**Benchtop 96-channel pipetting workstation**

**Who needs it and why**
- Assay and sample-preparation labs that fill, dilute and mix whole microplates. By hand this is slow and uneven.

**What it must do**
- Move 96 samples at once, up to 1,000 µL each, on the 9 mm microplate pitch.
- Keep channels within 1 % of each other at 1,000 µL.
- Serve four labware positions, 1 kg each, and change between neighbours within 1 s.
- Pick up and drop its own tips.

**What it must fit**
- Labware to ANSI/SLAS 1 and 4.
- Standard 1,000 µL tips: 95 mm long, socket 5.7 mm wide, 1.5° a side. A full set takes 1 kN to press on. In their box the mouths stand 109 mm above its base.
- Single-phase mains, 110 to 230 V, 50 to 60 Hz, at most 400 VA.

**Limits**
- Depth 400 mm without plugs, height 650 mm.
- Width 700 mm parked; 1,200 mm of clear bench while running.
- Mass 50 kg, for a two-person lift.

**Safety and environment**
- Labware is loaded from the front, with no door to open.
- A hand caught by a moving part feels no more than 150 N, and comes free without power.
- An emergency stop in reach at the front.
- Spills on the work area must not reach motors or electronics.

**Business**
- 150 units a year.
- Build cost at most €9,000; tooling at most €30,000 in all.
- Processes and suppliers are open.

---

**What the brief loads**

Two forces size the machine: 1 kN to press on 96 tips, and 150 N as the most a hand may feel. The same vertical axis must give the first and respect the second.

**Moving the labware under one head**

A head on a bridge over four stations travels 441 mm. With a covered head 200 wide that makes 641, and two 40 mm uprights bring it to 721, over the 700 limit. A 2 × 2 deck needs a front-to-back axis and pushes the body back by a row, about 105 mm, to some 460 deep. That misses 400.

So the deck shuttles left and right, and the head only lifts. The deck is 620 × 116 × 14, with stations 147 apart and ±222 of travel. Its four guide blocks stand still on a saddle round the head's axis, so tip seating puts about 250 N on each, wherever the deck is. One horizontal axis also serves the cost aim, and the deck carries no wires.

**Deck drive**

A 0.6 N m stepper turns a 20-tooth, module 0.7 pinion. Pitch radius 7 gives 0.6 / 0.007 = 86 N at best; 57 N is used as the rating. Deck and full labware weigh about 8 kg, so 2 m/s² takes 16 N. For the sake of a hand in its way, the controller holds the deck to 165 mm/s and the driver holds the motor to 0.14 N m, which is 20 N. Rack and rear rail lie against one milled rib, and the rear blocks against shoulders cut in the same set-up as the motor's pilot. The mesh therefore needs no adjustment.

**Frame**

A 20 mm aluminium column with two 62 mm deep gussets carries the lift. At its window the head's 1 kN and the screw's pull act 164 mm apart: 164 N m on roughly 28,000 mm³ gives 6 MPa. The base plate is 19.5 mm steel, about 10 kg, because the deck reaches far past the feet. Aluminium would take almost 7 kg out of the base.

Two milled aluminium outriggers, 616 × 50 × 14, are bolted under the base and put the feet 290 off the middle. With feet under the base itself, 94 off, about 60 N pressed on the end of the fully extended, loaded deck would start to tip the machine: (38 − 10) N m over 0.44 m. With the outriggers it takes (123 + 3) / 0.24 = 525 N, with the deck empty. A front foot then bears up to 770 N, and 770 × 0.196 = 151 N m on 1,200 mm³ gives 126 MPa, about half of what 6061-T6 stands.

**A lift that presses hard but meets a hand softly**

A 16 × 5 ball screw with a 2 N m stepper seats the tips: 1,000 × 0.005 / (2π × 0.9) = 0.9 N m. Two 7001 angular-contact bearings take the thrust, and a 2 N m power-off brake holds a head that needs under 0.1 N m.

Limiting motor torque alone doesn't protect a hand: even 0.4 N m makes 2π × 0.4 / 0.005 = 500 N. A light curtain would stop the run each time someone loads a free station. Instead the head hangs from the ball nut and can stay behind while the nut runs on for 18 mm. Two springs carry 64 of the head's 104 N. At 50 mm/s a hand meets 40 N of weight, about 10 of drag and about 45 to stop the mass (0.05 × √(75,000 × 10.6)), 95 N in all. After 3 mm an inductive switch cuts the drives and closes the brake. A stop within 0.1 s uses 5 mm more and leaves 10.

To seat tips, the nut closes the whole float and presses directly. The interlock allows this only when a switch sees the head at seating depth and the controller asks.

With the float closed, a caught hand can't lift the head, and the brake has no release. So a T-handled crank stands in a guide on the top cap, over a hexagon socket in the ball screw's end. Pushed down 12 mm and turned clockwise, it raises the nut against the brake. A spring lifts it clear again, so that it can't be left in a screw that starts to turn.

Tip ends travel from 94.5 to 221 above the bench. That is 0.5 above the bare deck at the bottom, and 13 above a full tip box in its nest at the top.

**96 pistons and their seals**

Seals on the pistons would need 96 finely finished bores, 68 deep. Fixed O-rings at the top of a milled aluminium block let the bores stay plain drilled holes of 6 mm. The 5.5 mm stainless pistons are ground, and the short seal seats reamed. They displace 23.8 µL/mm, so 1,000 µL takes 42.1 of the 44 mm upward stroke. At 14,400 a year the pistons justify a heading die.

The array fills the middle, so four Tr10 × 2 screws, two at each side, drive the piston plate, all from one 1.2 N m motor through a 2:1 belt. Held to 0.75 N m, and at an assumed 21 % efficiency, they give 2π × 0.75 × 2 / 0.002 × 0.21 ≈ 1 kN.

**Dropping tips without another motor**

Below its dispensed position the piston plate has 20 mm more: 4.5 blow out 107 µL, then it pushes a stripper plate by up to 15.5. Releasing all tips together would take about 990 N, plus 145 of seal drag and 80 of springs, more than the drive's 1 kN. Two 1.8 mm steps under the stripper release 32 at a time, for 330 + 145 + 80 = 555 N.

**Making 150 a year**

Most structural pieces are milled 6061, small round ones are turned, and most covers are laser-cut and folded sheet; none needs a large die. Tooling money goes to the piston heads, the ABS hood and the PP bin. Rails, screws, motors, drivers, brake, power supply, touchscreen and switches are bought.

**Spills, leads and earth**

The deck's skirts hang outside its rails as drip edges. A foam gasket under the base lid presses on frame and saddle. Supply, motion board and drivers sit on a tray behind the column. The head's leads hang in one loop between the lift rails. Each white sheet cover has its own earth lead.

**Assembly and service**

Column and gussets go on the base first, then the lift, the grey frame, the outriggers, and the deck with its saddle as one unit. The head is built aside and slid on from the front. Electrics, side panels, top cap with its crank, and rear panels follow, and the hood with its screen comes last. Two screws release the hood.

**Check against the brief**

- 96 channels, 1,000 µL: met, 42.1 of 44 mm.
- Channel spread of 1 %: to be tested. Piston tolerance gives 0.29 % and the heads' nominal float of 0.03 mm gives 0.07 %.
- Four stations in reach: met, 220.5 of 222 mm. Run out, the loaded deck's 78 N × 0.222 m = 17 N m adds about 100 N to a guide block's 250, and such a block bears over 4 kN.
- Labware: ANSI/SLAS 4 is met, with the nozzles on its 9 mm grid. ANSI/SLAS 1 allows up to 128.26 × 85.98: met at three stations, which take 128.36 × 86.08; missed at the nest, whose 128.2 × 85.9 pocket must be cut larger.
- Standard tips: met, the nozzles' cones match the 5.7 mm, 1.5° socket and are seated in it after 88 of 106.5 mm.
- Station change in 1 s: to be tested. With the head already up, the deck's move takes 147/165 + 0.165/2 = 0.97 s at its 165 mm/s, if 2 m/s² is still reached under the torque limit.
- Tip seating at 1 kN: met by calculation, 0.9 of 2 N m. Tip release: to be tested.
- Depth 357 of 400 over stop button and inlet, height 641 of 650 over the crank, width 620 of 700 parked and 1,064 of 1,200 swept: met.
- Mass: 47 of 50 kg by calculation, to be confirmed by weighing.
- Hand force: 95 N in normal descent, to be tested. Missed during tip pick-up: the interlock knows depth, not whether a box is there, so a hand in place of a missing box could meet the full force at 5 mm/s. Seating must also need tips, not only their box, to be sensed from the frame at both ends of the nest, as an emptied box leaves room for fingers; that a hand can't pass for tips is to be tested. The kind of sensor and its place have still to be worked out: the wall behind the tips is notched for the head to 80 either side of the middle, so sensors beside the notch must look in aslant, at clear tips. The deck at 250 mm/s would miss too: by the same sum, 8 kg at 0.25 m/s gives 0.25 × √(75,000 × 8) = 194 N, before the motor's push. At its 165 mm/s that is 128 N, which leaves 22 N for a push that the driver holds to 20; whether both stay within 150 N together, and 2 m/s² is still reached, is to be tested.
- Freeing a hand without power: met in normal descent, by lifting the head, at first with 55 N plus drag, through the 10 mm of float left. Met by calculation during tip pick-up, when the float is closed: the crank turns the ball screw against its 2 N m brake with 2 / 0.1 = 20 N at each end of its handle, and each turn opens the float by 5 mm. Met for the deck: with no brake or gearbox, it yields to little over 20 N even when driven.
- Front loading and emergency stop: met, nothing closes off the deck's front, and the button stands 57 mm ahead of it.
- Mains voltage: met, the supply takes 100 to 240 V, and rectifies 50 or 60 Hz alike. 400 VA: to be tested; the 24 V side is fused at 10 A, or 240 W, so the supply's efficiency times its power factor must reach 240 / 400 = 0.6, and neither is specified yet.
- Spills: to be tested.
- Cost and tooling: not costed; quotes must show them within €9,000 and €30,000 before release. The single deck axis, shared piston motor, sheet covers and few dies serve them.

One trade-off remains. New piston seals mean taking the head out and stripping it.

Neither the sensing of tips nor the nest's larger pocket is in the model that follows. The sensing holds up the release, because it keeps someone from being hurt.

design.py (build123d, millimetres) builds the pieces and their assembly, and ends with product, the parts list, where each made piece names the folder of its shop programs. Part 1 of 4:

FILE: design.py
"""Benchtop 96-channel pipetting workstation: a shuttling deck (X), a lifting head (Z) and 96 pistons (P)."""

import math

from build123d import *


UP, DOWN, FRONT, BACK, LEFT, RIGHT = (0, 0, 1), (0, 0, -1), (0, -1, 0), (0, 1, 0), (-1, 0, 0), (1, 0, 0)
STANDING, HANGING = (Align.CENTER, Align.CENTER, Align.MIN), (Align.CENTER, Align.CENTER, Align.MAX)


def grid(pitch_u, pitch_v, columns=2, rows=2, about=(0, 0)):
    return [(about[0] + (i - (columns - 1) / 2) * pitch_u, about[1] + (j - (rows - 1) / 2) * pitch_v) for i in range(columns) for j in range(rows)]


def pairs(u, *levels):
    """Spots to the left and to the right of the middle."""
    return [(side * u, v) for side in (-1, 1) for v in levels]


def round_each(centres, spots):
    return [(a + u, b + v) for a, b in centres for u, v in spots]


# ---- Standards
PITCH = {2.5: 0.45, 3: 0.5, 4: 0.7, 5: 0.8, 6: 1, 8: 1.25}
CLEARANCE = {2.5: 2.9, 3: 3.4, 4: 4.5, 5: 5.5, 6: 6.6, 8: 9}
COUNTERBORE = {2.5: 5, 3: 6, 4: 8, 6: 11, 8: 14}
CLINCH_HOLE = {3: 4.2, 4: 5.4}
LEAD_IN, SEAL_LEAD_IN, DOWEL_D, DOWEL_L, TAPPING_PILOT, M5_RELIEF = 0.4, 0.25, 6, 16, 2.3, 2
SLOT_PLAY, SLOT_TRAVEL = 0.02, 2  # across and along the slot of a second dowel
SHEET, BEND_R = 1.5, 1.5
BEND = SHEET + BEND_R
PLATE_L, PLATE_W, WELL_PITCH = 127.76, 85.48, 9  # ANSI/SLAS 1 footprint, ANSI/SLAS 4 wells
CHANNELS = grid(WELL_PITCH, WELL_PITCH, 12, 8)
MOTOR_W, MOTOR_PILOT, MOTOR_SHAFT, X_SHAFT, MOTOR_HOLES = 57, 38.1, 8, 6.35, grid(47.14, 47.14)  # NEMA 23

# ---- Skin. The covers are cut from it and keep its origin, on the bench under the middle of the tips.
HALF, TOP, TOP_R, REAR, SEAM_Z = 118, 580, 36, 234, 531.5
UPPER_Y, LOWER_Y, KINK_Z, KINK_R, HEEL_R = -11, 77, 421, 45, 30
BAND_Z, BAND_TOP, BAND_WALL, BAND_EDGE, NOSE_Y, NOSE_R = 21, 53, 3, 1, -88, 34
TRIM_W, TRIM_D, TRIM_BEVEL = 21, 18, 15
SPIGOT_L, COVER_GAP = 11, 0.2  # the trim's tongue behind the white panels
HOOD_W, HOOD_H, HOOD_R, HOOD_Z, HOOD_Y, HOOD_WALL, HOOD_EDGE_R = 200, 289, 22, 274, -68, 3, 2.5
BEZEL_D, BEZEL_STEP = 25, 0.4  # the seam round the hood is a step behind its bezel
DRAFT = 0.6  # degrees on the walls of the mouldings
WINDOW_W, WINDOW_H, WINDOW_Z = 148, 221, 426.5
WALL_Y, WALL_Z, WALL_TOP, NOTCH_W, NOTCH_Z = 67, 66, 253, 160, 189
LID_Z = 69
GASKET_T, GASKET_PRESS = 3, 0.8  # foam under the lid, which presses on the frame and the saddle all round and keeps spills out of the base
STOP_X, STOP_Z, STOP_HOLE, KEYWAY_W, OVER_KEYWAY = 63, 37, 22.3, 3.2, 24.1  # IEC 60947-5-1 panel hole with its keyway
STOP_KEY_Z, STOP_BODY_L, STOP_PLUG_L = OVER_KEYWAY - (STOP_HOLE + KEYWAY_W) / 2, 20, 5
NOSE_END, TRIM_INNER, REBATE, PANEL_Y = NOSE_Y + NOSE_R, HALF - TRIM_W, SHEET + COVER_GAP, REAR - SHEET
SCREEN_W, SCREEN_H, SCREEN_T, HEAD_WAY, HEAD_WAY_DRAFT = 160, 240, 17, 169, 3  # the panel computer, and the opening under the hood
SCREEN_Y = HOOD_Y + HOOD_WALL + SCREEN_T
STRAPS = {"lower": (SCREEN_Y + SHEET, 340, 18, 14.5), "upper": (SCREEN_Y, 520, 26, 23)}  # front, middle, height and flange
THROAT_Z, THROAT_TOP, THROAT_REAR, THROAT_EAR_X = HOOD_Z + 0.5, 329, 69, 93  # it lines that opening to above the block's highest underside
STRAP_SCREW, STRAP_EAR_W = (66.5, 263), 13  # on the trim's inner face, just under the hood
HOOD_PIN, HOOD_PIN_DEPTH, HOOK_END, HOOK_W, HOOK_L, HOOK_ANGLE = (-24, 512), 5, -12, 4.3, 12, 40  # the upper straps hook over a pin in each trim
LINK_Y, LINK_Z, LINK_W, LINK_H, LINK_HOLES = UPPER_Y + SPIGOT_L / 2, 524, 12, 38, grid(0, 24, 1, 2)
LINK_SCREWS = round_each([(LINK_Y, LINK_Z)], LINK_HOLES)
HOOD_SCREW_X = 88
HOOD_SCREWS = {which: pairs(HOOD_SCREW_X, z) for which, (_, z, *_) in STRAPS.items()}
STAY_X, STAY_H, STAY_FLANGE = 111, 30, 15.5
STAYS = {"lower": (LOWER_Y + SPIGOT_L, 285), "upper": (UPPER_Y + SPIGOT_L, 498)}  # front and height
STAY_HOLES = (-8, 8)
TRIM_SCREWS, NOSE_SCREWS, BAND_SCREWS = pairs(105, -35, 30), pairs(34, -76), [(-65, -76), (-15, -76), (15, -76)]
LID_SCREWS, WALL_SCREWS = pairs(90, -22, 35), [(78, z) for z in (105, 170, 235)]
FLANGE_W, TOP_FLANGE_W, FLANGE_X = 20, 32, 106
PORT_PANEL_TOP, PORT_LEVELS, REAR_LEVELS = 96, (50, 86), (110, 305, 500)
SILL_SCREWS, STERN_SCREWS, CAP_SCREWS = pairs(FLANGE_X, -10, 80, 165), pairs(FLANGE_X, *PORT_LEVELS, *REAR_LEVELS), pairs(50, 568)
PORT_SCREWS, REAR_SCREWS = pairs(FLANGE_X, *PORT_LEVELS), pairs(FLANGE_X, *REAR_LEVELS) + CAP_SCREWS
CAP_FLANGE_L, TAB_X, TAB_W = 140, 50, 20

# ---- Base
FOOT_D, FOOT_PAD, FOOT_X, OUTRIGGER_BOLT_X = 35, 1, 290, 94
OUTRIGGERS, OUTRIGGER_L, OUTRIGGER_W, OUTRIGGER_T, OUTRIGGER_Z, OUTRIGGER_BOSS = (-63, 206), 616, 50, 14, 4, 20  # they keep a push on the deck's end from tipping the machine
FEET, OUTRIGGER_BOLTS = pairs(FOOT_X, *OUTRIGGERS), pairs(OUTRIGGER_BOLT_X, *OUTRIGGERS)
BASE_Z, BASE_T, BASE_INSET, BASE_REAR = BAND_Z + SHEET, 19.5, 3.5, 230  # ground flat on both faces
BASE_HEADS = {8: 8.5, 6: 6.5, 4: 4.5}  # depths of the counterbores from below
BASE_TOP = BASE_Z + BASE_T
EARTH_SPOT, EARTH_BAR, EARTH_BAR_H, EARTH_BAR_HOLES = (-65, 172), (56, 204), 9, grid(40, 0, 2, 1)

# ---- Column, its heights from the bench
COLUMN_Y, COLUMN_W, COLUMN_T, COLUMN_H = 134, 200, 20, SEAM_Z - SHEET - BASE_TOP  # y of its back
COLUMN_FRONT, COLUMN_MID = COLUMN_Y - COLUMN_T, COLUMN_Y - COLUMN_T / 2
COLUMN_BOLTS, COLUMN_DOWELS = pairs(32, COLUMN_MID) + pairs(76, COLUMN_MID), pairs(12, COLUMN_MID)
GUSSET_W, GUSSET_T, GUSSET_ENDS, GUSSET_LEVELS = 62, 15, (16, 48), (75, 150, 250, 370, 470)
GUSSET_X = (COLUMN_W - GUSSET_T) / 2
GUSSET_SPOTS = pairs(GUSSET_X, *(COLUMN_Y + y for y in GUSSET_ENDS))
CABLE_HOLE_X, CABLE_HOLE_Z, LOOP_X, LOOP_HOLE_Z = 54, 60, 42, 244
COLUMN_TOP, COLUMN_POCKET_W, COLUMN_POCKETS = BASE_TOP + COLUMN_H, 104, {106: 56, 448: 40, 505: 22}  # middle: height

# ---- Z axis: size-15 rails, a 16 x 5 ball screw with its motor below and its brake above
Z_DOWN, Z_UP, Z_LEAD = 106.5, 20, 5  # the tips reach the floor of a skirted PCR plate
Z_RAIL_X, Z_RAIL_Z, Z_RAIL_L, Z_RAIL_W, Z_GUIDE_H, RAIL_SEAT = 70, 350, 340, 15, 28, 2
Z_RAIL_HOLES, Z_BLOCK_HOLES = grid(60, 0, 6, 1), grid(26, 26)  # HGH15CA
Z_BLOCKS = pairs(Z_RAIL_X, 332, 444)
Z_AXIS_Y, SUPPORT_W, SUPPORT_D, SUPPORT_SCREW_X, SUPPORT_DOWEL_X = 164, 84, 58, 34, 14
SUPPORTS = {"motor": (146, 12), "thrust": (202, 24), "top": (474, 16)}  # underside and thickness
THRUST_BEARING, TOP_BEARING, P_BEARING = (12, 28, 8), (10, 26, 8), (6, 19, 6)  # 7001, 6000, F626
P_FLANGE_D, P_FLANGE_T = 22, 1.5  # F626
CAP_W, CAP_T, THRUST_CAP_HOLES, BRAKE_HOLES = 46, 8, grid(34, 34), grid(46, 46)
SPACER_D, SPACER_BORE, SPACER_L, COUPLING_L, TOP_FLOAT = 16, 12.2, 10, 30, 0.5
THRUST_TOP, TOP_BLOCK_TOP = sum(SUPPORTS["thrust"]), sum(SUPPORTS["top"])
CAP_Z = THRUST_TOP + 0.3  # the outer rings stand proud by more than their width tolerance, so the cap always clamps them
THRUST_SEAT, TOP_SEAT = CAP_Z - 2 * THRUST_BEARING[2], TOP_BLOCK_TOP - TOP_BEARING[2] - TOP_FLOAT
COUPLING_Z = sum(SUPPORTS["motor"]) + 1
CRANK_KEY, CRANK_SOCKET, CRANK_L, CRANK_W, CRANK_H, CRANK_LIFT = 4, 10, 100, 100, 16, 3  # pushed down 12 into the ball screw's end, it turns the screw against its brake
CRANK_GUIDE_D, CRANK_GUIDE_L, CRANK_FLANGE_D, CRANK_FLANGE_T, CRANK_BORE = 14, 18, 24, 3, 4.8
NUT_Z, NUT_BRACKET_W, NUT_BRACKET_H, NUT_D, NUT_L, NUT_FLANGE_T = 345, 52, 40, 28, 32, 10
NUT_HOLES = [(19 * math.sin(math.radians(a)), 19 * math.cos(math.radians(a))) for a in (-45, 0, 45, 135, 180, 225)]  # DIN 69051 form B
NUT_BOLTS, NUT_DOWELS = grid(32, 22, about=(0, NUT_Z + NUT_BRACKET_H / 2)), grid(0, 22, 1, 2, (0, NUT_Z + NUT_BRACKET_H / 2))
# The head only hangs from the ball nut, on two shoulder screws, and two springs bear 64 of its 104 N. Whatever it meets on the way down stops the head
# alone, with 40 N, while the nut slides on in its bracket; only after the whole float does the nut's flange press on the bracket, to seat tips
FLOAT, FLOAT_SCREW_D, FLOAT_WASHER_T, SPRING_BOLT_L = 18, 5, 2, 60
HANGERS, SPRING_BOLTS, HANGER_L = NUT_HOLES[2::3], NUT_HOLES[::3], FLOAT + NUT_FLANGE_T + FLOAT_WASHER_T
FLOAT_SPRING_L, FLOAT_SPRING_FREE, FLOAT_SPRING_COILS = SPRING_BOLT_L - HANGER_L, 66, 21
NUT_TOP = NUT_Z + NUT_BRACKET_H
FLANGE_Z = NUT_TOP + FLOAT
TOUCH_D, TOUCH_PITCH, TOUCH_L, TOUCH_GAP, TOUCH_TRAVEL = 8, 1, 16, 0.6, 3  # an inductive switch in the bracket's side sees the nut's end after so much float
TOUCH_Z = FLANGE_Z - NUT_L - TOUCH_TRAVEL
CLIP_Y, CLIP_AXIS, CLIP_REACH, TOUCH_LEAD_WAY = 136, 2.5, 7, 5  # its lead runs along the bracket, through the column's window
BUFFER_D, BUFFER_L = 10, 8
CARRIAGE_Y, CARRIAGE_Z, CARRIAGE_W, CARRIAGE_H, CARRIAGE_T = COLUMN_FRONT + RAIL_SEAT - Z_GUIDE_H, 285, 176, 191, 15  # y of its back
CARRIAGE_FRONT = CARRIAGE_Y - CARRIAGE_T
MOTOR_WAY_Z, PLUG_WAY_W, PLUG_WAY_Z = 393, 94, 413  # the notch for the piston motor and its plug
SHIELD_W, SHIELD_Z, SHIELD_TOP, SHIELD_SCREWS = 174, 165, 299, grid(60, 0, 3, 1, (0, 292))
SWITCH_HOLES, CLAMP_HOLES, FLAG_T, FLAG_HOLES = grid(18, 0, 2, 1), grid(20, 0, 2, 1), 1, (8, 16)
Z_FLAG_X, Z_FLAG_Z, P_FLAG_X, FLAG_W = 43, 391, -48, 18  # the Z switches stand 3 clear of the head plate's tongue
LIMIT_MARGIN, HOME_MARGIN = 1, 5  # the switches trip so far ahead of the rubber buffers
SEAT_FROM = 78.5  # the seating switch is dark for the flag's width from this depth: the nozzles enter and seat the tips of a box in the nest, or on the deck at any other station
LIMIT_Z, HOME_Z, SEAT_Z = Z_FLAG_Z - Z_DOWN - FLAG_W / 2 + LIMIT_MARGIN, Z_FLAG_Z + Z_UP + FLAG_W / 2 - HOME_MARGIN, Z_FLAG_Z - SEAT_FROM - FLAG_W / 2
Z_SWITCHES = [(Z_FLAG_X, z) for z in (LIMIT_Z, HOME_Z, SEAT_Z)]
SWITCH_LEAD_HOLES = [(Z_FLAG_X, SEAT_Z + 28), (Z_FLAG_X, HOME_Z - 28)]
FIXED_CLAMP, MOVING_CLAMPS, LOOP_LEG = (LOOP_X, 180), [(-38, 308), (-41, 376)], 28

# ---- Head
TIP_Z, TIP_L, TIP_COLLAR = 201, 95, 11
TIP_MOUTH, TIP_TAPER = 5.7, math.tan(math.radians(1.5))  # the socket of a 1000 microlitre tip
BLOCK_Z, BLOCK_W, HEAD_D, BLOCK_H = 305, 156, 90, 76
BLOCK_BACK = HEAD_D / 2 + 1.5  # it lies against the head brackets, and the piston plate runs clear of them
EAR_Y, EAR_Z, EAR_H = 70, 322, 20  # at its lowest the ear leaves 26 for a finger over the wall's notch
BORE_D, BORE_L, SEAL_SEAT_D, SEAL_SEAT_L = 6, 68, 8.1, 1.6  # an O-ring of 1.5, squeezed by 13 %, fills the seat's depth and can't shuttle
PISTON_D, PISTON_L, PISTON_HEAD_D, PISTON_HEAD_L, PISTON_NOSE = 5.5, 80.5, 7, 2, (0.4, 1)  # 23.8 microlitres a millimetre
P_DOWN, P_UP, P_LEAD, PISTON_FLOAT = 20, 44, 2, 0.03  # below 0: 4.5 to blow out 107 microlitres, 14 to eject, 1.5 to spare
SEAL_PLATE_W, SEAL_PLATE_D, SEAL_PLATE_T, STACK_SCREWS = 110, 88, 3, grid(30, 80, 4, 2)
SEAL_PLATE_HOLE, SEAL_PLATE_DOWELS, SEAL_DOWEL_DEPTH = PISTON_D + 0.5, grid(0, 80, 1, 2), 5.2
RAM_W, RAM_T, RETAINER_T = 160, 10, 4
BLOCK_TOP = BLOCK_Z + BLOCK_H
RAM_Z = BLOCK_TOP + SEAL_PLATE_T + P_DOWN
HEAD_PLATE_Z, HEAD_PLATE_T, TONGUE_W, TONGUE_Y, TONGUE_T = RAM_Z + RAM_T + RETAINER_T + P_UP + BUFFER_L, 14, 68, 110, 6
HEAD_PLATE_TOP = HEAD_PLATE_Z + HEAD_PLATE_T
POSTS, POST_D, POST_SEAT, POST_STUD, POST_TAP = grid(144, 74), 8, 2, 10, 6
POST_PILOT, POST_PLAY = 5, 0.02  # the ground shank stands in a bored seat of the block
GUIDE_POSTS, FREE_POSTS = POSTS[::3], POSTS[1:3]  # two on a diagonal guide the piston plate; the others pass clear through it
POST_L = HEAD_PLATE_Z - BLOCK_TOP + POST_PILOT + POST_SEAT
TOMMY_D, TOMMY_Z = 3, POST_L - 10.5  # the cross hole that a post is tightened by, above its bush's travel
LEAD_SCREWS, P_NUT_D, P_NUT_HOLES, P_BUFFERS = grid(132, 36), 14, grid(0, 20, 1, 2), grid(0, 78, 1, 2)
P_MOTOR_Y, BELT_SLACK, BELT_T, BELT_W, BELT_Z = 78, 2, 1.3, 9, 8.5
SCREW_PULLEY_D, MOTOR_PULLEY_D, IDLER_D, PULLEY_H = 29.8, 14.52, 16, 19  # GT3 of 3 mm pitch, 32 and 16 teeth
IDLERS = pairs(MOTOR_PULLEY_D / 2 + BELT_T + IDLER_D / 2, 41)
DISC_SPRING, DISC_FITTED = (6.2, 12.5, 0.35), 0.55  # DIN 2093 C, 0.8 high when free; a pair under each pulley loads its screw's bearings with 135 N
RODS, ROD_D, ROD_L, ROD_HEAD_L, SPRING_L = grid(121, 76), 6, 90, 4.5, 45  # ISO 7379 shoulder screws
ROD_BUSH_D, ROD_BUSH_L, ROD_BUSH_PRESS = 10, 15, 0.06
ROD_BUSH_BORE = 6.2  # 6.13 once it is pressed in: room for all four rods, whose tapped holes stray by 0.09 on each other
SPRING_D, SPRING_WIRE, SPRING_FREE, SPRING_COILS = 9.2, 1, 55, 20
STRIPPER_W, STRIPPER_T, STRIPPER_STEP = 132, 8, 1.8  # a step is as high as the nozzle's O-ring lies deep in the tip
SPRING_Z = BLOCK_Z + ROD_L - SPRING_L
STRIP_STROKE = P_DOWN - (RAM_Z - BLOCK_Z - ROD_L - ROD_HEAD_L)
NOZZLE_D, NOZZLE_L, NOZZLE_STUD, NOZZLE_BORE, NOZZLE_KEY_L = 6.4, 18, 8, 2, 3
NOZZLE_FLANGE_D, NOZZLE_FLANGE_T, NOZZLE_RING = 7.4, 1, (3.8, 1)
STUD_SEAL_D, STUD_SEAL_L = 5.5, 1.5  # squeezes an O-ring of 1 in the stud's relief by a fifth
CONE_L, CONE_NOSE_L, CONE_END_D = 9, 2.5, 3.2  # the cone beds in the tip's socket and holds it straight; its nose finds a tip 1.25 off centre
GROOVE_D, GROOVE_W, GROOVE_Z = 3.95, 1.3, CONE_L - NOZZLE_L - STRIPPER_STEP  # the tip squeezes the O-ring by 17 %
BRACKET_X, BRACKET_W, BRACKET_BOLTS, BRACKET_LEAD_IN, CARRIAGE_DOWEL_Z = 70, 16, (372, 414), 0.8, 393
HEAD_SHIM_T = 0.5  # the head slides over the brackets with this play; a shim of 0.3 to 0.7 then fills it
BRACKET_Z, BRACKET_D, BRACKET_HEADS = EAR_Z + EAR_H, CARRIAGE_FRONT - BLOCK_BACK, 7.5
BRACKET_H = HEAD_PLATE_Z - BRACKET_Z - HEAD_SHIM_T
HEAD_BOLTS = pairs(BRACKET_X, BLOCK_BACK + BRACKET_D / 2)
P_FLAG_W, P_FLAG_RISE = P_DOWN + 1, 3.5  # its middle lies so far above its screws
P_FLAG = (P_FLAG_X, RAM_Z + RAM_T / 2 + P_FLAG_RISE)
P_SWITCH = (P_FLAG_X, P_FLAG[1] - P_DOWN / 2)  # dark over the whole overtravel, so homing always starts the right way

# ---- Deck and X axis
DECK_L, DECK_FRONT, DECK_REAR, DECK_R, DECK_Z, DECK_T = 620, -61, 55, 20, 80, 14
CHANNEL_W, CHANNEL_H, DECK_EDGE, STATION_PITCH = 92, 6, 0.8, 147
DECK_TOP, CHANNEL_Z = DECK_Z + DECK_T, DECK_Z + CHANNEL_H
STATIONS = [k * STATION_PITCH for k in (-1.5, -0.5, 0.5, 1.5)]
X_TRAVEL, X_RAIL_Y, X_RAIL_L, X_GUIDE_H, X_BLOCK_X, X_BLOCK_L = 222, 29, 590, 16, 52, 42
X_RAIL_W, X_BLOCK_W, X_RAIL_HOLES, X_BLOCK_HOLES = 15, 32, grid(40, 0, 15, 1), grid(20, 25)  # MGN15C
X_BLOCKS = grid(2 * X_BLOCK_X, 2 * X_RAIL_Y)
X_BUFFER_THREAD, X_BUFFER_STUD, X_BUFFER_Y = 4, 6, 16  # one for each guide block, on the channel's roof between the rails' grooves
X_BUFFERS = grid(2 * (X_TRAVEL + X_BLOCK_X) + X_BLOCK_L + BUFFER_D, 2 * X_BUFFER_Y)
SADDLE_W, SADDLE_D, SADDLE_H, SADDLE_WEB, SADDLE_DOWELS = 150, 94, CHANNEL_Z - X_GUIDE_H - BASE_TOP, 4, pairs(66, 4)
SADDLE_TOP = BASE_TOP + SADDLE_H
MODULE, PINION_TEETH, PINION_HUB_D, PINION_HUB_L, PINION_W, BACKLASH, X_MOTOR_Y = 0.7, 20, 12, 6, 7, 0.08, -6
PINION_R, PINION_Z = MODULE * PINION_TEETH / 2, SADDLE_TOP + 2
RACK_L, RACK_W, RACK_H, RACK_HOLES = 480, 12, 8, grid(88, 0, 6, 1, (0, 6))  # about the pitch line
RACK_Y = X_MOTOR_Y + PINION_R
RIB_H, RAIL_GROOVE_W = 2, 18  # the seats of rails and rack leave a rib in the deck's channel: the rack lies against its front, the rear rail against its back
SHOULDER_L, SHOULDER_W = 22, 8  # on the saddle: the rear guide blocks lie against them
X_SWITCH, X_FLAG_HOLES = (-X_BLOCK_X, -6.7), grid(10, 0, 2, 1, (0, -8))
X_LEAD_HOLE, SADDLE_WAY_H = 5.5, 16  # the switch's lead goes down under it, sealed with silicone, and out below the lid
X_FLAG = (X_SWITCH[0] - X_TRAVEL + 1, X_SWITCH[1])

# ---- Stations and what stands on them
NEST_L, NEST_W, NEST_T, NEST_DEPTH, NEST_POCKET = 140, 104, 8, 3, (128.2, 85.9)
NEST_RELIEF_R, NEST_RELIEF_IN = 3.3, 1.7  # the corners take plates of any ANSI/SLAS 1 radius
NEST_SCREWS, NEST_DOWELS = grid(80, 34), grid(100, 0, 2, 1)
PIN_D, STOP_PIN_H, CONE_PIN_H, CONE_PIN_TOP = 5, 5, 7.5, 2.4
PIN_HOLE, PIN_SHANK_D, PIN_SHANK_L = 4, 3.96, 5.5  # set in retaining compound
CONE_PINS = grid(108, NEST_POCKET[1] + PIN_D + 0.5) + grid(NEST_POCKET[0] + PIN_D + 0.5, 59)
STOP_PINS = round_each([(x, 0) for x in STATIONS[1:]], grid(0, 54, 1, 2, ((PLATE_L + PIN_D) / 2, 0)) + pairs(40, (PLATE_W + PIN_D) / 2))
LEDGE_L, LEDGE_W, LEDGE_H, LEDGE_GAP, LEDGE_HOLES = 46, 10, 7.5, 0.6, pairs(17, -6.8)
PAD_L, PAD_SEAT, PAD_T, PAD_PRESS, PAD_RAMP = 32, 3, 6, 0.8, 25  # closed-cell foam; labware slides down the ramp and squeezes it by a fifth
LEDGES = [Pos(x, -PLATE_W / 2 - LEDGE_GAP) for x in STATIONS[1:]] + [Pos(x - PLATE_L / 2 - LEDGE_GAP, 0) * Rot(0, 0, -90) for x in STATIONS[1:]]
LEDGE_SCREWS = [tuple((ledge * Pos(spot)).position)[:2] for ledge in LEDGES for spot in LEDGE_HOLES]
BOX_L, BOX_W, BOX_H, BOX_RIM, BOX_STEP, INSERT_T, COLLAR_D, COLLAR_H = 120, 82, 82, 4.5, 2, 1.2, 8.4, 10
BOX_WALL, INSERT_DEPTH = 2.5, 16  # they carry the force that seats the tips
STAND_H, STAND_WALL_T, STAND_END_T, STAND_TOP_T, STAND_LEVELS = 81.5, 5, 6, 8, (11.5, 41.5, 71.5)
STAND_FLOOR_T, FLOOR_SCREW_X, FLOOR_RIM, FLOOR_WEB = 8, 9, 4, 2.5  # a drip tray, 3 below the points of the tips that hang in the stand
STAND_SCREWS = pairs((PLATE_L - STAND_END_T) / 2, *STAND_LEVELS) + pairs(FLOOR_SCREW_X, STAND_FLOOR_T / 2)
STAND_HEADS, STAND_TAP = 3, 5  # depths of the walls' counterbores and the ends' threads
PEG_BLOCK_H, PEG_H, PEG_W, TUBE_PITCH, TUBE_D, TUBE_DEPTH = 42, 9, 7, 18, 11, 33
TUBE_ROWS = [k * WELL_PITCH for k in (-3.5, -1.5, 1.5, 3.5)]  # each under a row of nozzles
PEG_ROWS = (PEG_W / 2 - PLATE_W / 2, -2.5 * WELL_PITCH, 0, 2.5 * WELL_PITCH, PLATE_W / 2 - PEG_W / 2)  # midway between the wells, clear of the tubes' 13 mm rims
BIN_H, BIN_WALL, BIN_CORNER, BIN_BLEND, BIN_LIP = 89.5, 2.5, 4, 4.5, 1.5

# ---- Electrics, on a tray behind the gussets and in the port panel
TRAY_Y, TRAY_Z, TRAY_TOP, TRAY_LEVELS = COLUMN_Y + GUSSET_W, 100, 525, (115, 300, 505)
TRAY_BACK = TRAY_Y + SHEET
SUPPLY_Z, SUPPLY_PITCH, SUPPLY_STRAP_X, SUPPLY_STRAP_W = 209, (50, 150), 66, 16  # 215 x 115 x 30 case, on two straps that are screwed on from behind
SUPPLY_HOLES, SUPPLY_STRAPS = grid(*SUPPLY_PITCH), grid(0, SUPPLY_PITCH[1], 1, 2, (0, SUPPLY_Z))
SUPPLY_STRAP_SCREWS = round_each(SUPPLY_STRAPS, pairs(SUPPLY_STRAP_X, 0))
BOARD_Z, BOARD_W, BOARD_H, BOARD_T, STANDOFF_L = 362, 132, 84, 1.6, 8
BOARD_HOLES = pairs(23.5, 35) + pairs(44, -35, 14)
DRIVERS, DRIVER_HOLES = grid(57, 0, 3, 1, (0, 478)), [(-22, -39), (22, 39)]  # X, Z and P from the left
PLUG_X, PLUG_TOP = BOARD_W / 2 - 4, BOARD_Z + BOARD_H / 2 - 4  # where the leads end, inside the board's sockets
BRAKE_PLUG_X = PLUG_X - 5  # the brake's socket is deeper than the others
TRAY_SLOT_X, TRAY_SLOT, TIE_AXIS = 77, (14, 76, 5), 8
TOP_PLUGS = {"X power": -55, "X signal": -37, "Z power": -10, "Z signal": 10, "P power": 37, "P signal": 55}  # x along the board's top edge
LEFT_PLUGS = {"X home": -24, "brake": -13, "fan": -2, "screen": 13}  # heights on the board's left edge
RIGHT_PLUGS = {"supply": -32, "stop": -18.5, "column": 2.5, "head": 21}  # the column's three switches share one plug, the head's two another
INLET, INLET_CUT, INLET_HOLES = (-55, 70), (47.5, 28), grid(0, 40, 1, 2)  # IEC 60320 C14 module
USB_PORT, LAN_PORT, PORT_CUT, PORT_HOLES = (45, 68), (72, 68), (16, 14), grid(0, 26, 1, 2)
TROUGH_W, TROUGH_H, TROUGH_FRONT, TROUGH_SCREWS = 112, 16, SCREEN_Y + 3, pairs(20, COLUMN_MID)  # it carries the screen's leads over the head's belt
TROUGH_TIE_Y, TROUGH_GUIDE_Y, BIGHT = 106, -12, 56  # each lead is tied at the rear, slides through a loose tie at the front, and lies in a bight between
SCREEN_SOCKETS, SCREEN_PLUG_Z, SOCKET_DEPTH = {"board": -36, "USB": 30, "network": 45}, COLUMN_TOP + SHEET + TIE_AXIS, 8  # x on the screen's back
FAN, FAN_HOLES, SUPPLY_FAN_Z = (0, 527), grid(50, 50), 55
PORT_EARTH, REAR_EARTH, SIDE_EARTH, CAP_EARTH = (-15, 62), (-88, 300), (FLANGE_X, 170), (38, 568)  # a press-in stud on each cover


# ======== Features that many pieces share

def on(spots, level, facing=UP):
    """Places on a face, their z pointing out of it. Spots are (x, y) on a top or bottom, (x, z) on a front or back, (y, z) on a side."""
    axis = [abs(k) for k in facing].index(1)
    return [Plane((*spot[:axis], level, *spot[axis:]), x_dir=BACK if axis == 0 else RIGHT, z_dir=facing).location for spot in spots]


def above(spots, datum):
    """Spots with their heights counted from a piece's own lower edge."""
    return [(u, z - datum) for u, z in spots]


def slab(xs, ys, zs, mode=Mode.ADD):
    with Locations((sum(xs) / 2, sum(ys) / 2, sum(zs) / 2)):
        Box(abs(xs[1] - xs[0]), abs(ys[1] - ys[0]), abs(zs[1] - zs[0]), mode=mode)


def boss(places, d, height):
    with Locations(*places):
        Cylinder(d / 2, height, align=STANDING)


def drilled(places, d, depth):
    with Locations(*places):
        Cylinder(d / 2, depth, align=HANGING, mode=Mode.SUBTRACT)


def coned(places, d, depth):
    with Locations(*places):
        Cone(d / 2 - depth, d / 2, depth, align=HANGING, mode=Mode.SUBTRACT)


def bored(places, d, depth):
    """A reamed or bored seat with its lead-in."""
    drilled(places, d, depth)
    coned(places, d + 2 * LEAD_IN, LEAD_IN)


def dowel_slot(places, d, depth, rotation=0):
    """For the second of two dowels, along the line through both: it keeps the piece from turning, whatever their distance."""
    for width, deep, taper in ((d + SLOT_PLAY, depth, 0), (d + SLOT_PLAY + 2 * LEAD_IN, LEAD_IN, 45)):
        with BuildSketch(*[Plane(place).reverse() for place in places]) as slot:
            SlotCenterToCenter(SLOT_TRAVEL, width, rotation=rotation)
        extrude(slot.sketch, deep, taper=taper, mode=Mode.SUBTRACT)


def seal_seat(places, d, depth):
    """Its lead-in lets an O-ring in uncut."""
    drilled(places, d, depth)
    coned(places, d + 2 * SEAL_LEAD_IN, SEAL_LEAD_IN)


def tapped(places, size, depth, blind=True):
    drilled(places, size, depth)
    if blind:
        drilled(places, size - PITCH[size], depth + 2 * PITCH[size])


def counterbored(places, size, depth, through):
    drilled(places, CLEARANCE[size], through)
    drilled(places, COUNTERBORE[size], depth)


def countersunk(places, size, through):
    """For ISO 10642 heads."""
    drilled(places, CLEARANCE[size], through)
    coned(places, 2.24 * size, (2.24 * size - CLEARANCE[size]) / 2)


def pocket(places, width, height, radius, depth):
    with BuildSketch(*[Plane(place) for place in places]) as shape:
        RectangleRounded(width, height, radius)
    extrude(shape.sketch, -depth, mode=Mode.SUBTRACT)


def turned(*outline):
    """A body of revolution about z from its (radius, z) corners."""
    with BuildSketch(Plane.XZ) as section:
        Polygon(*outline, align=None)
    revolve(section.sketch, Axis.Z)


def socket(top, across_flats, depth):
    with BuildSketch(Plane.XY.offset(top)) as key:
        RegularPolygon(across_flats / 2, 6, major_radius=False)
    extrude(key.sketch, -depth, mode=Mode.SUBTRACT)


def flange(start, outward, inward, length, leg, t=SHEET):
    """A right-angled bend and its leg, from a corner of the sheet's outer face. It runs along outward x inward."""
    across = Plane(start, x_dir=outward, z_dir=Vector(outward).cross(Vector(inward)))
    with BuildSketch(across) as section:
        with Locations((0, 2 * t)):
            Circle(2 * t)
            Circle(t, mode=Mode.SUBTRACT)
        Rectangle(2 * t, 2 * t, align=Align.MIN, mode=Mode.INTERSECT)
        with Locations((t, 2 * t)):
            Rectangle(t, leg - 2 * t, align=Align.MIN)
    extrude(section.sketch, length, dir=across.z_dir)


# ======== Covers

def side_line(x, forward=0):
    """The white side's front edge, from the seam down to the nose; or that line moved forward, square to itself."""
    shift = forward * math.tan(math.radians(22.5))
    corners = [(UPPER_Y - forward, SEAM_Z), (UPPER_Y - forward, KINK_Z - shift), (LOWER_Y - forward, KINK_Z - (LOWER_Y - UPPER_Y) - shift),
               (LOWER_Y - forward, BAND_TOP + forward), (NOSE_END, BAND_TOP + forward)]
    with BuildLine() as line:
        FilletPolyline(*[(x, y, z) for y, z in corners], radius=(KINK_R + forward, KINK_R - forward, HEEL_R - forward))
    return line.wire()


def before_side_line(x, forward=0):
    """All of the plane at x that lies in front of that line."""
    line = side_line(x, forward)
    low, high = sorted((line @ 0, line @ 1), key=lambda p: p.Z)
    rim = Wire.make_polygon([high, (x, high.Y, TOP + 50), (x, NOSE_Y - 50, TOP + 50), (x, NOSE_Y - 50, low.Z), low], close=False)
    return Face(Wire([*line.edges(), *rim.edges()]))


def tower_face(inset, bottom):
    """The tower seen from the front, so much inside the skin."""
    with BuildSketch(Plane.XZ) as face:
        with Locations((0, bottom)):
            Rectangle(2 * (HALF - inset), TOP - inset - bottom, align=(Align.CENTER, Align.MIN))
        fillet(face.vertices().group_by(Axis.Y)[-1], TOP_R - inset)
    return face.sketch


def nose_plan(inset, rear):
    """The base seen from above, so much inside the skin."""
    with BuildSketch() as plan:
        with Locations((0, NOSE_Y + inset)):
            Rectangle(2 * (HALF - inset), rear - NOSE_Y - inset, align=(Align.CENTER, Align.MIN))
        fillet(plan.vertices().group_by(Axis.Y)[0], NOSE_R - inset)
    return plan.sketch


# The bevelled grey frame is milled from plate in four lengths, parted at the top cap's seam and at the nose

def side_trim_blank():
    with BuildPart() as trim:
        extrude(before_side_line(TRIM_INNER), TRIM_W, dir=RIGHT)
        extrude(before_side_line(TRIM_INNER, -SPIGOT_L), TRIM_W - REBATE, dir=RIGHT)
        extrude(before_side_line(TRIM_INNER, TRIM_D), TRIM_W, dir=RIGHT, mode=Mode.SUBTRACT)
        slab((0, HALF), (NOSE_END, REAR), (0, SEAM_Z), Mode.INTERSECT)
        pocket(on([(UPPER_Y + 20, SEAM_Z)], HALF, RIGHT), 40, 25, 8.5, TRIM_W)  # way for the panel's flange
        countersunk(on([(y, z) for y, z in LINK_SCREWS if z < SEAM_Z], HALF - REBATE, RIGHT), 3, TRIM_W)
        bored(on([HOOD_PIN], TRIM_INNER, LEFT), 4, HOOD_PIN_DEPTH + 0.5)
        tapped(on([*WALL_SCREWS, STRAP_SCREW], TRIM_INNER, LEFT) + [place for y, z in STAYS.values() for place in on([(STAY_X, z)], y, BACK)], 3, 8)
        tapped(on([(x, y) for x, y in TRIM_SCREWS if x > 0], BAND_TOP - SPIGOT_L, DOWN), 4, 11.5)
    return trim.part


def make_right_trim():
    with BuildPart() as trim:
        add(side_trim_blank())
        front = side_line(HALF, TRIM_D)
        chamfer([edge for edge in trim.edges() if front.distance_to(edge @ 0.5) < 0.01], TRIM_BEVEL)
    return trim.part


def make_left_trim():
    with BuildPart() as trim:
        add(mirror(make_right_trim(), Plane.YZ, mode=Mode.PRIVATE))
    return trim.part


def brow_blank():
    with BuildPart() as brow:
        extrude(Pos(0, UPPER_Y, 0) * tower_face(0, SEAM_Z), TRIM_D, dir=FRONT)
        extrude(Pos(0, UPPER_Y, 0) * tower_face(REBATE, SEAM_Z + 0.5), SPIGOT_L, dir=BACK)
        extrude(Pos(0, UPPER_Y, 0) * tower_face(TRIM_W, SEAM_Z), TRIM_D, both=True, mode=Mode.SUBTRACT)
        spots = [(y, z) for y, z in LINK_SCREWS if z > SEAM_Z]
        countersunk(on(spots, HALF - REBATE, RIGHT) + on(spots, REBATE - HALF, LEFT), 3, TRIM_W)
    return brow.part


def make_brow():
    with BuildPart() as brow:
        add(brow_blank())
        chamfer([edge for edge in brow.edges().group_by(Axis.Y)[0] if abs((edge @ 0.5).X) > HALF - TRIM_W / 2 + 1 or (edge @ 0.5).Z > TOP - TRIM_W + 1], TRIM_BEVEL)
    return brow.part


def nose_blank():
    with BuildPart() as nose:
        extrude(Pos(0, 0, BAND_TOP) * nose_plan(0, 0), TRIM_D, dir=UP)
        slab((-42, 42), (NOSE_Y + BASE_INSET, 0), (BAND_TOP - SPIGOT_L, BAND_TOP))  # it stands on the base plate
        extrude(nose_plan(TRIM_W, 0), TOP, dir=UP, mode=Mode.SUBTRACT)
        slab((-HALF, HALF), (NOSE_END, 0), (0, TOP), Mode.SUBTRACT)
        tapped(on(NOSE_SCREWS, BAND_TOP - SPIGOT_L, DOWN), 4, 11.5)
    return nose.part


def make_nose():
    with BuildPart() as nose:
        add(nose_blank())
        chamfer([edge for edge in nose.edges().group_by(Axis.Z)[-1] if (edge @ 0.5).Y < NOSE_Y + TRIM_W - 1], TRIM_BEVEL)
    return nose.part


def band_blank():
    with BuildPart() as band:
        extrude(Pos(0, 0, BAND_Z) * nose_plan(0, 0), BAND_TOP - BAND_Z, dir=UP)
        extrude(Pos(0, 0, BASE_Z) * nose_plan(BAND_WALL, 0), BAND_TOP, dir=UP, mode=Mode.SUBTRACT)
        extrude(nose_plan(FLANGE_W, 0), BAND_TOP, dir=UP, mode=Mode.SUBTRACT)
        slab((-HALF, HALF), (NOSE_END, 0), (0, BAND_TOP), Mode.SUBTRACT)
        drilled(on(OUTRIGGER_BOLTS, BASE_Z), OUTRIGGER_BOSS + 4, SHEET)
        drilled(on(BAND_SCREWS, BASE_Z), CLEARANCE[4], SHEET)
        drilled(on([(STOP_X, STOP_Z)], NOSE_Y, FRONT), STOP_HOLE, BAND_WALL)
        drilled(on([(STOP_X, STOP_Z + STOP_KEY_Z)], NOSE_Y, FRONT), KEYWAY_W, BAND_WALL)
    return band.part


def make_band():
    with BuildPart() as band:
        add(band_blank())
        skin = Pos(0, 0, BAND_Z) * nose_plan(0, 0).wire()
        chamfer([edge for edge in band.edges() if skin.distance_to(edge @ 0.5) < 0.01], BAND_EDGE)
    return band.part


def hood_skin(inset=0):
    """The hood as one solid; or its hollow, so much inside it."""
    grown = (LOWER_Y - HOOD_Y - inset) * math.tan(math.radians(DRAFT)) - inset
    with BuildPart() as skin:
        for out, front in [(grown, HOOD_Y + inset)] + ([] if inset else [(grown + BEZEL_STEP, HOOD_Y + BEZEL_D)]):
            with BuildSketch(Plane(on([(0, HOOD_Z + HOOD_H / 2)], LOWER_Y, FRONT)[0])):
                RectangleRounded(HOOD_W + 2 * out, HOOD_H + 2 * out, HOOD_R + out)
            extrude(amount=LOWER_Y - front, taper=DRAFT)
        fillet(skin.edges().group_by(Axis.Y)[0], 1 if inset else HOOD_EDGE_R)
    return skin.part


def head_way(depth):
    """The head's way through the hood's underside, so far down from the top of its corners; it widens to the rear."""
    flare = (LOWER_Y - SCREEN_Y) * math.tan(math.radians(HEAD_WAY_DRAFT))
    with BuildPart() as way:
        with BuildSketch(Plane.XY.offset(HOOD_Z + HOOD_R)):
            Polygon((-HEAD_WAY / 2, SCREEN_Y), (HEAD_WAY / 2, SCREEN_Y), (HEAD_WAY / 2 + flare, LOWER_Y), (-HEAD_WAY / 2 - flare, LOWER_Y), align=None)
        extrude(amount=-depth)
    return way.part


def make_hood():
    with BuildPart() as hood:
        add(hood_skin())
        add(hood_skin(HOOD_WALL), mode=Mode.SUBTRACT)
        extrude(before_side_line(-HALF, TRIM_D), 2 * HALF, dir=RIGHT, mode=Mode.INTERSECT)
        pocket(on([(0, WINDOW_Z)], HOOD_Y, FRONT), WINDOW_W, WINDOW_H, 1, HOOD_WALL)
        add(head_way(2 * HOOD_R), mode=Mode.SUBTRACT)
        with Locations(*on(HOOD_SCREWS["lower"] + HOOD_SCREWS["upper"], SCREEN_Y, BACK)):  # cored bosses
            Cone(3.2, 3, SCREEN_T, align=HANGING)
            Cone(TAPPING_PILOT / 2 - 0.15, TAPPING_PILOT / 2 + 0.05, SCREEN_T, align=HANGING, mode=Mode.SUBTRACT)
        roots = hood.edges().filter_by(GeomType.CIRCLE).filter_by(lambda edge: edge.is_closed and edge.radius > TAPPING_PILOT).group_by(Axis.Y)[0]
        fillet(roots, HOOD_WALL / 4)
    return hood.part


def make_throat():
    """Lines the hood's opening close round the block, so that there is no rim to lay a finger over. Its ears clamp the screen's lower end."""
    half, (_, ear_z, ear_h, _) = HEAD_WAY / 2 - BEND, STRAPS["lower"]
    with BuildPart() as throat:
        slab((-half, half), (SCREEN_Y, SCREEN_Y + SHEET), (THROAT_Z, ear_z))
        slab((-THROAT_EAR_X, THROAT_EAR_X), (SCREEN_Y, SCREEN_Y + SHEET), (ear_z - ear_h / 2, ear_z + ear_h / 2))
        flange((half, SCREEN_Y, THROAT_Z), RIGHT, BACK, THROAT_TOP - THROAT_Z, THROAT_REAR - SCREEN_Y)
        flange((-half, SCREEN_Y, THROAT_TOP), LEFT, BACK, THROAT_TOP - THROAT_Z, THROAT_REAR - SCREEN_Y)
        drilled(on(HOOD_SCREWS["lower"], SCREEN_Y, FRONT), CLEARANCE[3], SHEET)
    return throat.part


def make_right_panel():
    sill, brow, stern = BAND_Z + BEND, SEAM_Z - BEND, PANEL_Y - BEND
    with BuildPart() as panel:
        slab((HALF - SHEET, HALF), (NOSE_END, stern), (sill, brow))
        extrude(before_side_line(HALF), SHEET, dir=LEFT, mode=Mode.SUBTRACT)
        flange((HALF, NOSE_END, sill), DOWN, LEFT, stern - NOSE_END, FLANGE_W)
        flange((HALF, stern, brow), UP, LEFT, stern - UPPER_Y, TOP_FLANGE_W)
        flange((HALF, stern, sill), BACK, LEFT, brow - sill, FLANGE_W)
        slab((0, TRIM_INNER + 1), (UPPER_Y, UPPER_Y + SPIGOT_L + 4), (brow, SEAM_Z), Mode.SUBTRACT)
        drilled(on(OUTRIGGER_BOLTS, BASE_Z), OUTRIGGER_BOSS + 4, SHEET)
        drilled(on(SILL_SCREWS, BASE_Z), CLEARANCE[4], SHEET)
        drilled(on(GUSSET_SPOTS, SEAM_Z), CLEARANCE[4], SHEET)
        drilled(on(STERN_SCREWS, PANEL_Y, BACK), CLINCH_HOLE[4], SHEET)
        drilled(on([SIDE_EARTH], PANEL_Y, BACK), 4, SHEET)
    return panel.part


def make_left_panel():
    with BuildPart() as panel:
        add(mirror(make_right_panel(), Plane.YZ, mode=Mode.PRIVATE))
    return panel.part


def make_top_cap():
    with BuildPart() as cap:
        extrude(Pos(0, UPPER_Y, 0) * tower_face(0, SEAM_Z + COVER_GAP), PANEL_Y - UPPER_Y, dir=BACK)
        extrude(Pos(0, UPPER_Y, 0) * tower_face(SHEET, SEAM_Z), PANEL_Y - UPPER_Y, dir=BACK, mode=Mode.SUBTRACT)
        slab((-CAP_FLANGE_L / 2 - 2, CAP_FLANGE_L / 2 + 2), (PANEL_Y - BEND - 1, PANEL_Y), (TOP - SHEET, TOP), Mode.SUBTRACT)
        slab((-CAP_FLANGE_L / 2, CAP_FLANGE_L / 2), (PANEL_Y - BEND - 1, PANEL_Y - BEND), (TOP - SHEET, TOP))
        flange((CAP_FLANGE_L / 2, PANEL_Y - BEND, TOP), BACK, DOWN, CAP_FLANGE_L, FLANGE_W)
        drilled(on(CAP_SCREWS, PANEL_Y, BACK), CLINCH_HOLE[4], SHEET)
        drilled(on([CAP_EARTH], PANEL_Y, BACK), 4, SHEET)
        drilled(on([(0, Z_AXIS_Y)], TOP), CRANK_GUIDE_D + 0.2, SHEET)
    return cap.part


def make_crank_guide():
    """Glued into the top cap, over the ball screw. Origin under its flange."""
    with BuildPart() as guide:
        boss(on([(0, 0)], 0), CRANK_FLANGE_D, CRANK_FLANGE_T)
        boss(on([(0, 0)], 0, DOWN), CRANK_GUIDE_D, CRANK_GUIDE_L)
        drilled(on([(0, 0)], CRANK_FLANGE_T), CRANK_BORE, CRANK_FLANGE_T + CRANK_GUIDE_L)
    return guide.part


def make_cap_tab():
    """Spot-welded under the top cap; it hooks under the brow's tongue."""
    drop = TRIM_W + COVER_GAP
    with BuildPart() as tab:
        slab((-TAB_W / 2, TAB_W / 2), (BEND, 24), (-SHEET, 0))
        flange((-TAB_W / 2, BEND, 0), FRONT, DOWN, TAB_W, drop - BEND)
        flange((TAB_W / 2, SHEET, BEND - drop), DOWN, FRONT, TAB_W, 10)
    return tab.part


def make_port_panel():
    """It stays on the machine with the mains inlet, so that the leads are made off and reached with the rear panel away."""
    with BuildPart() as panel:
        slab((-HALF, HALF), (PANEL_Y, REAR), (BAND_Z, PORT_PANEL_TOP))
        drilled(on(PORT_SCREWS, REAR, BACK), CLEARANCE[4], SHEET)
        drilled(on(round_each([INLET], INLET_HOLES), REAR, BACK), CLINCH_HOLE[3], SHEET)
        drilled(on(round_each([USB_PORT, LAN_PORT], PORT_HOLES), REAR, BACK), CLEARANCE[3], SHEET)
        drilled(on([PORT_EARTH], REAR, BACK), 4, SHEET)
        pocket(on([INLET], REAR, BACK), *INLET_CUT, 0.5, SHEET)
        pocket(on([USB_PORT, LAN_PORT], REAR, BACK), *PORT_CUT, 1, SHEET)
    return panel.part

def make_rear_panel():
    with BuildPart() as panel:
        extrude(Pos(0, PANEL_Y, 0) * tower_face(0, PORT_PANEL_TOP + COVER_GAP), SHEET, dir=BACK)
        drilled(on(REAR_SCREWS, REAR, BACK), CLEARANCE[4], SHEET)
        drilled(on(round_each([FAN], FAN_HOLES), REAR, BACK), CLEARANCE[5], SHEET)
        drilled(on([REAR_EARTH], REAR, BACK), 4, SHEET)
        with BuildSketch(Plane.XZ.offset(-REAR)):
            with Locations(*grid(0, 7, 1, 7, FAN), *grid(0, 7, 1, 7, (0, SUPPLY_Z + SUPPLY_FAN_Z)), *grid(52, 10, 3, 8, (0, 160))):
                SlotOverall(40, 4)
        extrude(amount=SHEET, mode=Mode.SUBTRACT)
    return panel.part


def make_wall():
    half = TRIM_INNER - BEND
    with BuildPart() as wall:
        slab((-half, half), (WALL_Y, WALL_Y + SHEET), (WALL_Z, WALL_TOP))
        pocket(on([(0, WALL_TOP)], WALL_Y, FRONT), NOTCH_W, 2 * (WALL_TOP - NOTCH_Z), 2, SHEET)
        flange((half, WALL_Y, WALL_Z), RIGHT, BACK, WALL_TOP - WALL_Z, 17)
        flange((-half, WALL_Y, WALL_TOP), LEFT, BACK, WALL_TOP - WALL_Z, 17)
        drilled(on(WALL_SCREWS, TRIM_INNER, RIGHT) + on(WALL_SCREWS, -TRIM_INNER, LEFT), CLEARANCE[3], SHEET)
    return wall.part


def make_lid():
    with BuildPart() as lid:
        extrude(nose_plan(TRIM_W + COVER_GAP, WALL_Y - COVER_GAP), SHEET, dir=UP)
        pocket(on([(0, 0)], SHEET), SADDLE_W + 2, SADDLE_D + 2, 3, SHEET)
        drilled(on(LID_SCREWS, SHEET), CLEARANCE[3], SHEET)
    return lid.part


def make_lid_gasket():
    with BuildPart() as gasket:
        extrude(nose_plan(TRIM_W - GASKET_PRESS, WALL_Y + GASKET_PRESS), GASKET_T, dir=UP)
        pocket(on([(0, 0)], GASKET_T), SADDLE_W - 2 * GASKET_PRESS, SADDLE_D - 2 * GASKET_PRESS, 2.5, GASKET_T)
        drilled(on(LID_SCREWS, GASKET_T), 7, GASKET_T)
    return gasket.part


def make_shield():
    with BuildPart() as shield:
        with BuildSketch():
            RectangleRounded(SHIELD_W, SHIELD_TOP - SHIELD_Z, 3, align=(Align.CENTER, Align.MIN))
        extrude(amount=SHEET)
        drilled(on(above(SHIELD_SCREWS, SHIELD_Z), SHEET), CLEARANCE[3], SHEET)
    return shield.part


def angle(length, height, leg, leg_hole):
    """A long leg along y, and a short leg toward +x with one hole."""
    with BuildPart() as part:
        slab((0, SHEET), (BEND, length), (-height / 2, height / 2))
        flange((0, BEND, -height / 2), FRONT, RIGHT, height, leg)
        drilled(on([(leg_hole, 0)], SHEET, BACK), CLEARANCE[3], SHEET)
    return part.part


def strap(which, end):
    """Carries the hood on the grey frame. It is the same either way up, and so fits both sides."""
    front, _, height, leg = STRAPS[which]
    return angle(end - front, height, leg, TRIM_INNER - HOOD_SCREW_X)


def stay(which):
    """Holds the grey frame to the column's edge."""
    y = COLUMN_MID - STAYS[which][0]
    with BuildPart() as part:
        add(angle(y + 7, STAY_H, STAY_FLANGE, STAY_X - COLUMN_W / 2))
        drilled(on([(y, z) for z in STAY_HOLES], SHEET, RIGHT), CLEARANCE[4], SHEET)
    return part.part


def make_lower_strap():
    """Its ear reaches down under the hood, where its screw is undone from the front."""
    y, drop, half = STRAP_SCREW[0] - STRAPS["lower"][0], STRAPS["lower"][1] - STRAP_SCREW[1], STRAP_EAR_W / 2
    with BuildPart() as part:
        add(strap("lower", STRAP_SCREW[0]))
        slab((0, SHEET), (y - half, y + half), (-drop - half, drop + half))
        drilled(on([(y, -drop), (y, drop)], SHEET, RIGHT), CLEARANCE[3], SHEET)
    return part.part


def make_upper_strap():
    """Its flange clamps the screen; the slant of its hook draws the hood back against the grey frame."""
    with BuildPart() as part:
        add(strap("upper", HOOK_END))
        with BuildSketch(Plane.YZ):
            with Locations(Pos(HOOD_PIN[0] - SCREEN_Y, HOOD_PIN[1] - STRAPS["upper"][1]) * Rot(0, 0, -HOOK_ANGLE) * Pos(HOOK_L / 2, 2 - HOOK_W / 2)):
                SlotCenterToCenter(HOOK_L, HOOK_W)
            mirror(about=Plane.XZ)
        extrude(amount=SHEET, mode=Mode.SUBTRACT)
    return part.part


def make_brow_link():
    """Joins the brow to a side trim."""
    with BuildPart() as link:
        with BuildSketch():
            RectangleRounded(LINK_W, LINK_H, 2)
        extrude(amount=SHEET)
        drilled(on(LINK_HOLES, SHEET), CLINCH_HOLE[3], SHEET)
    return link.part


def make_lower_stay():
    return stay("lower")


def make_upper_stay():
    return stay("upper")



def make_outrigger():
    """Origin in the middle of its underside. A foot stands out below each end; two bosses reach up through the covers to the base plate."""
    bolts, rise = pairs(OUTRIGGER_BOLT_X, 0), BASE_Z - OUTRIGGER_Z
    with BuildPart() as outrigger:
        with BuildSketch():
            RectangleRounded(OUTRIGGER_L, OUTRIGGER_W, 15)
        extrude(amount=OUTRIGGER_T)
        boss(on(pairs(FOOT_X, 0), 0, DOWN), FOOT_D, OUTRIGGER_Z - FOOT_PAD)
        boss(on(bolts, OUTRIGGER_T), OUTRIGGER_BOSS, rise - OUTRIGGER_T)
        counterbored(on(bolts, 0, DOWN), 8, BASE_HEADS[8], rise)
    return outrigger.part


def make_base_plate():
    with BuildPart() as plate:
        extrude(nose_plan(BASE_INSET, BASE_REAR), BASE_T, dir=UP)
        pocket(on([(STOP_X, NOSE_Y)], BASE_T), 34, 74, 10, BASE_T)
        pocket(on([(0, X_MOTOR_Y)], BASE_T), MOTOR_W + 5, MOTOR_W + 5, 10, BASE_T)
        tapped(on(OUTRIGGER_BOLTS, 0, DOWN), 8, BASE_T, blind=False)
        counterbored(on(COLUMN_BOLTS + GUSSET_SPOTS, 0, DOWN), 8, BASE_HEADS[8], BASE_T)
        counterbored(on(X_BLOCKS, 0, DOWN), 6, BASE_HEADS[6], BASE_T)
        counterbored(on(TRIM_SCREWS + NOSE_SCREWS, 0, DOWN), 4, BASE_HEADS[4], BASE_T)
        tapped(on(LID_SCREWS, BASE_T), 3, 7.5)
        tapped(on(BAND_SCREWS + SILL_SCREWS, 0, DOWN) + on([EARTH_SPOT] + round_each([EARTH_BAR], EARTH_BAR_HOLES), BASE_T), 4, 8.5)
        bored(on(SADDLE_DOWELS, BASE_T), DOWEL_D, DOWEL_L / 2)
        bored(on(COLUMN_DOWELS[:1], BASE_T), DOWEL_D, DOWEL_L / 2 + 1)
        dowel_slot(on(COLUMN_DOWELS[1:], BASE_T), DOWEL_D, DOWEL_L / 2 + 1)
    return plate.part


SUPPORT_BOLTS = pairs(SUPPORT_SCREW_X, *(z + t / 2 for z, t in SUPPORTS.values()))
SUPPORT_DOWELS = pairs(SUPPORT_DOWEL_X, *(z + t / 2 for z, t in (SUPPORTS["thrust"], SUPPORTS["top"])))
Z_RAIL_SCREWS = pairs(Z_RAIL_X, *(Z_RAIL_Z + u for u, _ in Z_RAIL_HOLES))
Z_SWITCH_SCREWS = round_each(Z_SWITCHES, [(v, u) for u, v in SWITCH_HOLES])
STAY_SCREWS = [(COLUMN_MID, z + v) for _, z in STAYS.values() for v in STAY_HOLES]


def make_column():
    """Origin in the middle of its foot's rear edge. The window's ends are the lift's hard stops."""
    low, high = NUT_Z - BUFFER_L - Z_DOWN, NUT_TOP + BUFFER_L + Z_UP

    def front(spots, sunk=0):
        return on(above(spots, BASE_TOP), sunk - COLUMN_T, FRONT)

    with BuildPart() as column:
        slab((-COLUMN_W / 2, COLUMN_W / 2), (-COLUMN_T, 0), (0, COLUMN_H))
        pocket(front([(-TOUCH_LEAD_WAY / 2, (low + high) / 2)]), NUT_BRACKET_W + 8 + TOUCH_LEAD_WAY, high - low, 8, COLUMN_T)
        pocket(front(pairs(Z_RAIL_X + 1, Z_RAIL_Z)), Z_RAIL_W + 2, Z_RAIL_L + 14, 6.5, RAIL_SEAT)
        for z, height in COLUMN_POCKETS.items():
            pocket(front([(0, z)]), COLUMN_POCKET_W, height, 8, COLUMN_T - 6)
        pocket(front(pairs(CABLE_HOLE_X, CABLE_HOLE_Z)), 24, 20, 8, COLUMN_T)
        pocket(front([(LOOP_X, LOOP_HOLE_Z)]), 16, 34, 7, COLUMN_T)
        drilled(front(SWITCH_LEAD_HOLES), 10, COLUMN_T)
        tapped(front(Z_RAIL_SCREWS, RAIL_SEAT), 4, 12)
        counterbored(front(SUPPORT_BOLTS + pairs(GUSSET_X, *GUSSET_LEVELS)), 6, 7, COLUMN_T)
        tapped(front(Z_SWITCH_SCREWS + round_each([FIXED_CLAMP], CLAMP_HOLES)), 3, 7)
        bored(on(above(SUPPORT_DOWELS[:2], BASE_TOP), 0, BACK), DOWEL_D, DOWEL_L / 2 + 1)
        dowel_slot(on(above(SUPPORT_DOWELS[2:], BASE_TOP), 0, BACK), DOWEL_D, DOWEL_L / 2 + 1)
        tapped(on(above(COLUMN_BOLTS, COLUMN_Y), 0, DOWN), 8, 16)
        bored(on(above(COLUMN_DOWELS, COLUMN_Y), 0, DOWN), DOWEL_D, DOWEL_L / 2)
        edge = [(y - COLUMN_Y, z - BASE_TOP) for y, z in STAY_SCREWS]
        tapped(on(edge, COLUMN_W / 2, RIGHT) + on(edge, -COLUMN_W / 2, LEFT) + on(above(TROUGH_SCREWS, COLUMN_Y), COLUMN_H), 4, 8)
    return column.part


def make_gusset():
    with BuildPart() as gusset:
        slab((-GUSSET_T / 2, GUSSET_T / 2), (0, GUSSET_W), (0, COLUMN_H))
        pocket(on(grid(0, 110, 1, 3, (GUSSET_W / 2 + 3, 310)), GUSSET_T / 2, RIGHT), 28, 92, 8, GUSSET_T)
        tapped(on([(0, y) for y in GUSSET_ENDS], 0, DOWN), 8, 16)
        tapped(on([(0, y) for y in GUSSET_ENDS], COLUMN_H), 4, 8)
        tapped(on([(0, z - BASE_TOP) for z in GUSSET_LEVELS], 0, FRONT), 6, 14)
        tapped(on([(0, z - BASE_TOP) for z in TRAY_LEVELS], GUSSET_W, BACK), 4, 8)
    return gusset.part


# ======== Z drive

def support(name, dowels=True):
    """The blank of a block on the column's back, with its origin on the ball screw's axis."""
    t, face = SUPPORTS[name][1], COLUMN_Y - Z_AXIS_Y
    with BuildPart() as block:
        slab((-SUPPORT_W / 2, SUPPORT_W / 2), (face, face + SUPPORT_D), (0, t))
        chamfer(block.edges().filter_by(Axis.Z).group_by(Axis.Y)[-1], 6)
        tapped(on(pairs(SUPPORT_SCREW_X, t / 2), face, FRONT), 6, 14)
        if dowels:
            bored(on(pairs(SUPPORT_DOWEL_X, t / 2), face, FRONT), DOWEL_D, DOWEL_L / 2)
    return block.part


def make_z_motor_plate():
    t = SUPPORTS["motor"][1]
    with BuildPart() as plate:
        add(support("motor", dowels=False))  # the coupling centres it
        bored(on([(0, 0)], 0, DOWN), MOTOR_PILOT + 0.1, t)
        drilled(on(MOTOR_HOLES, t), CLEARANCE[4], t)
    return plate.part
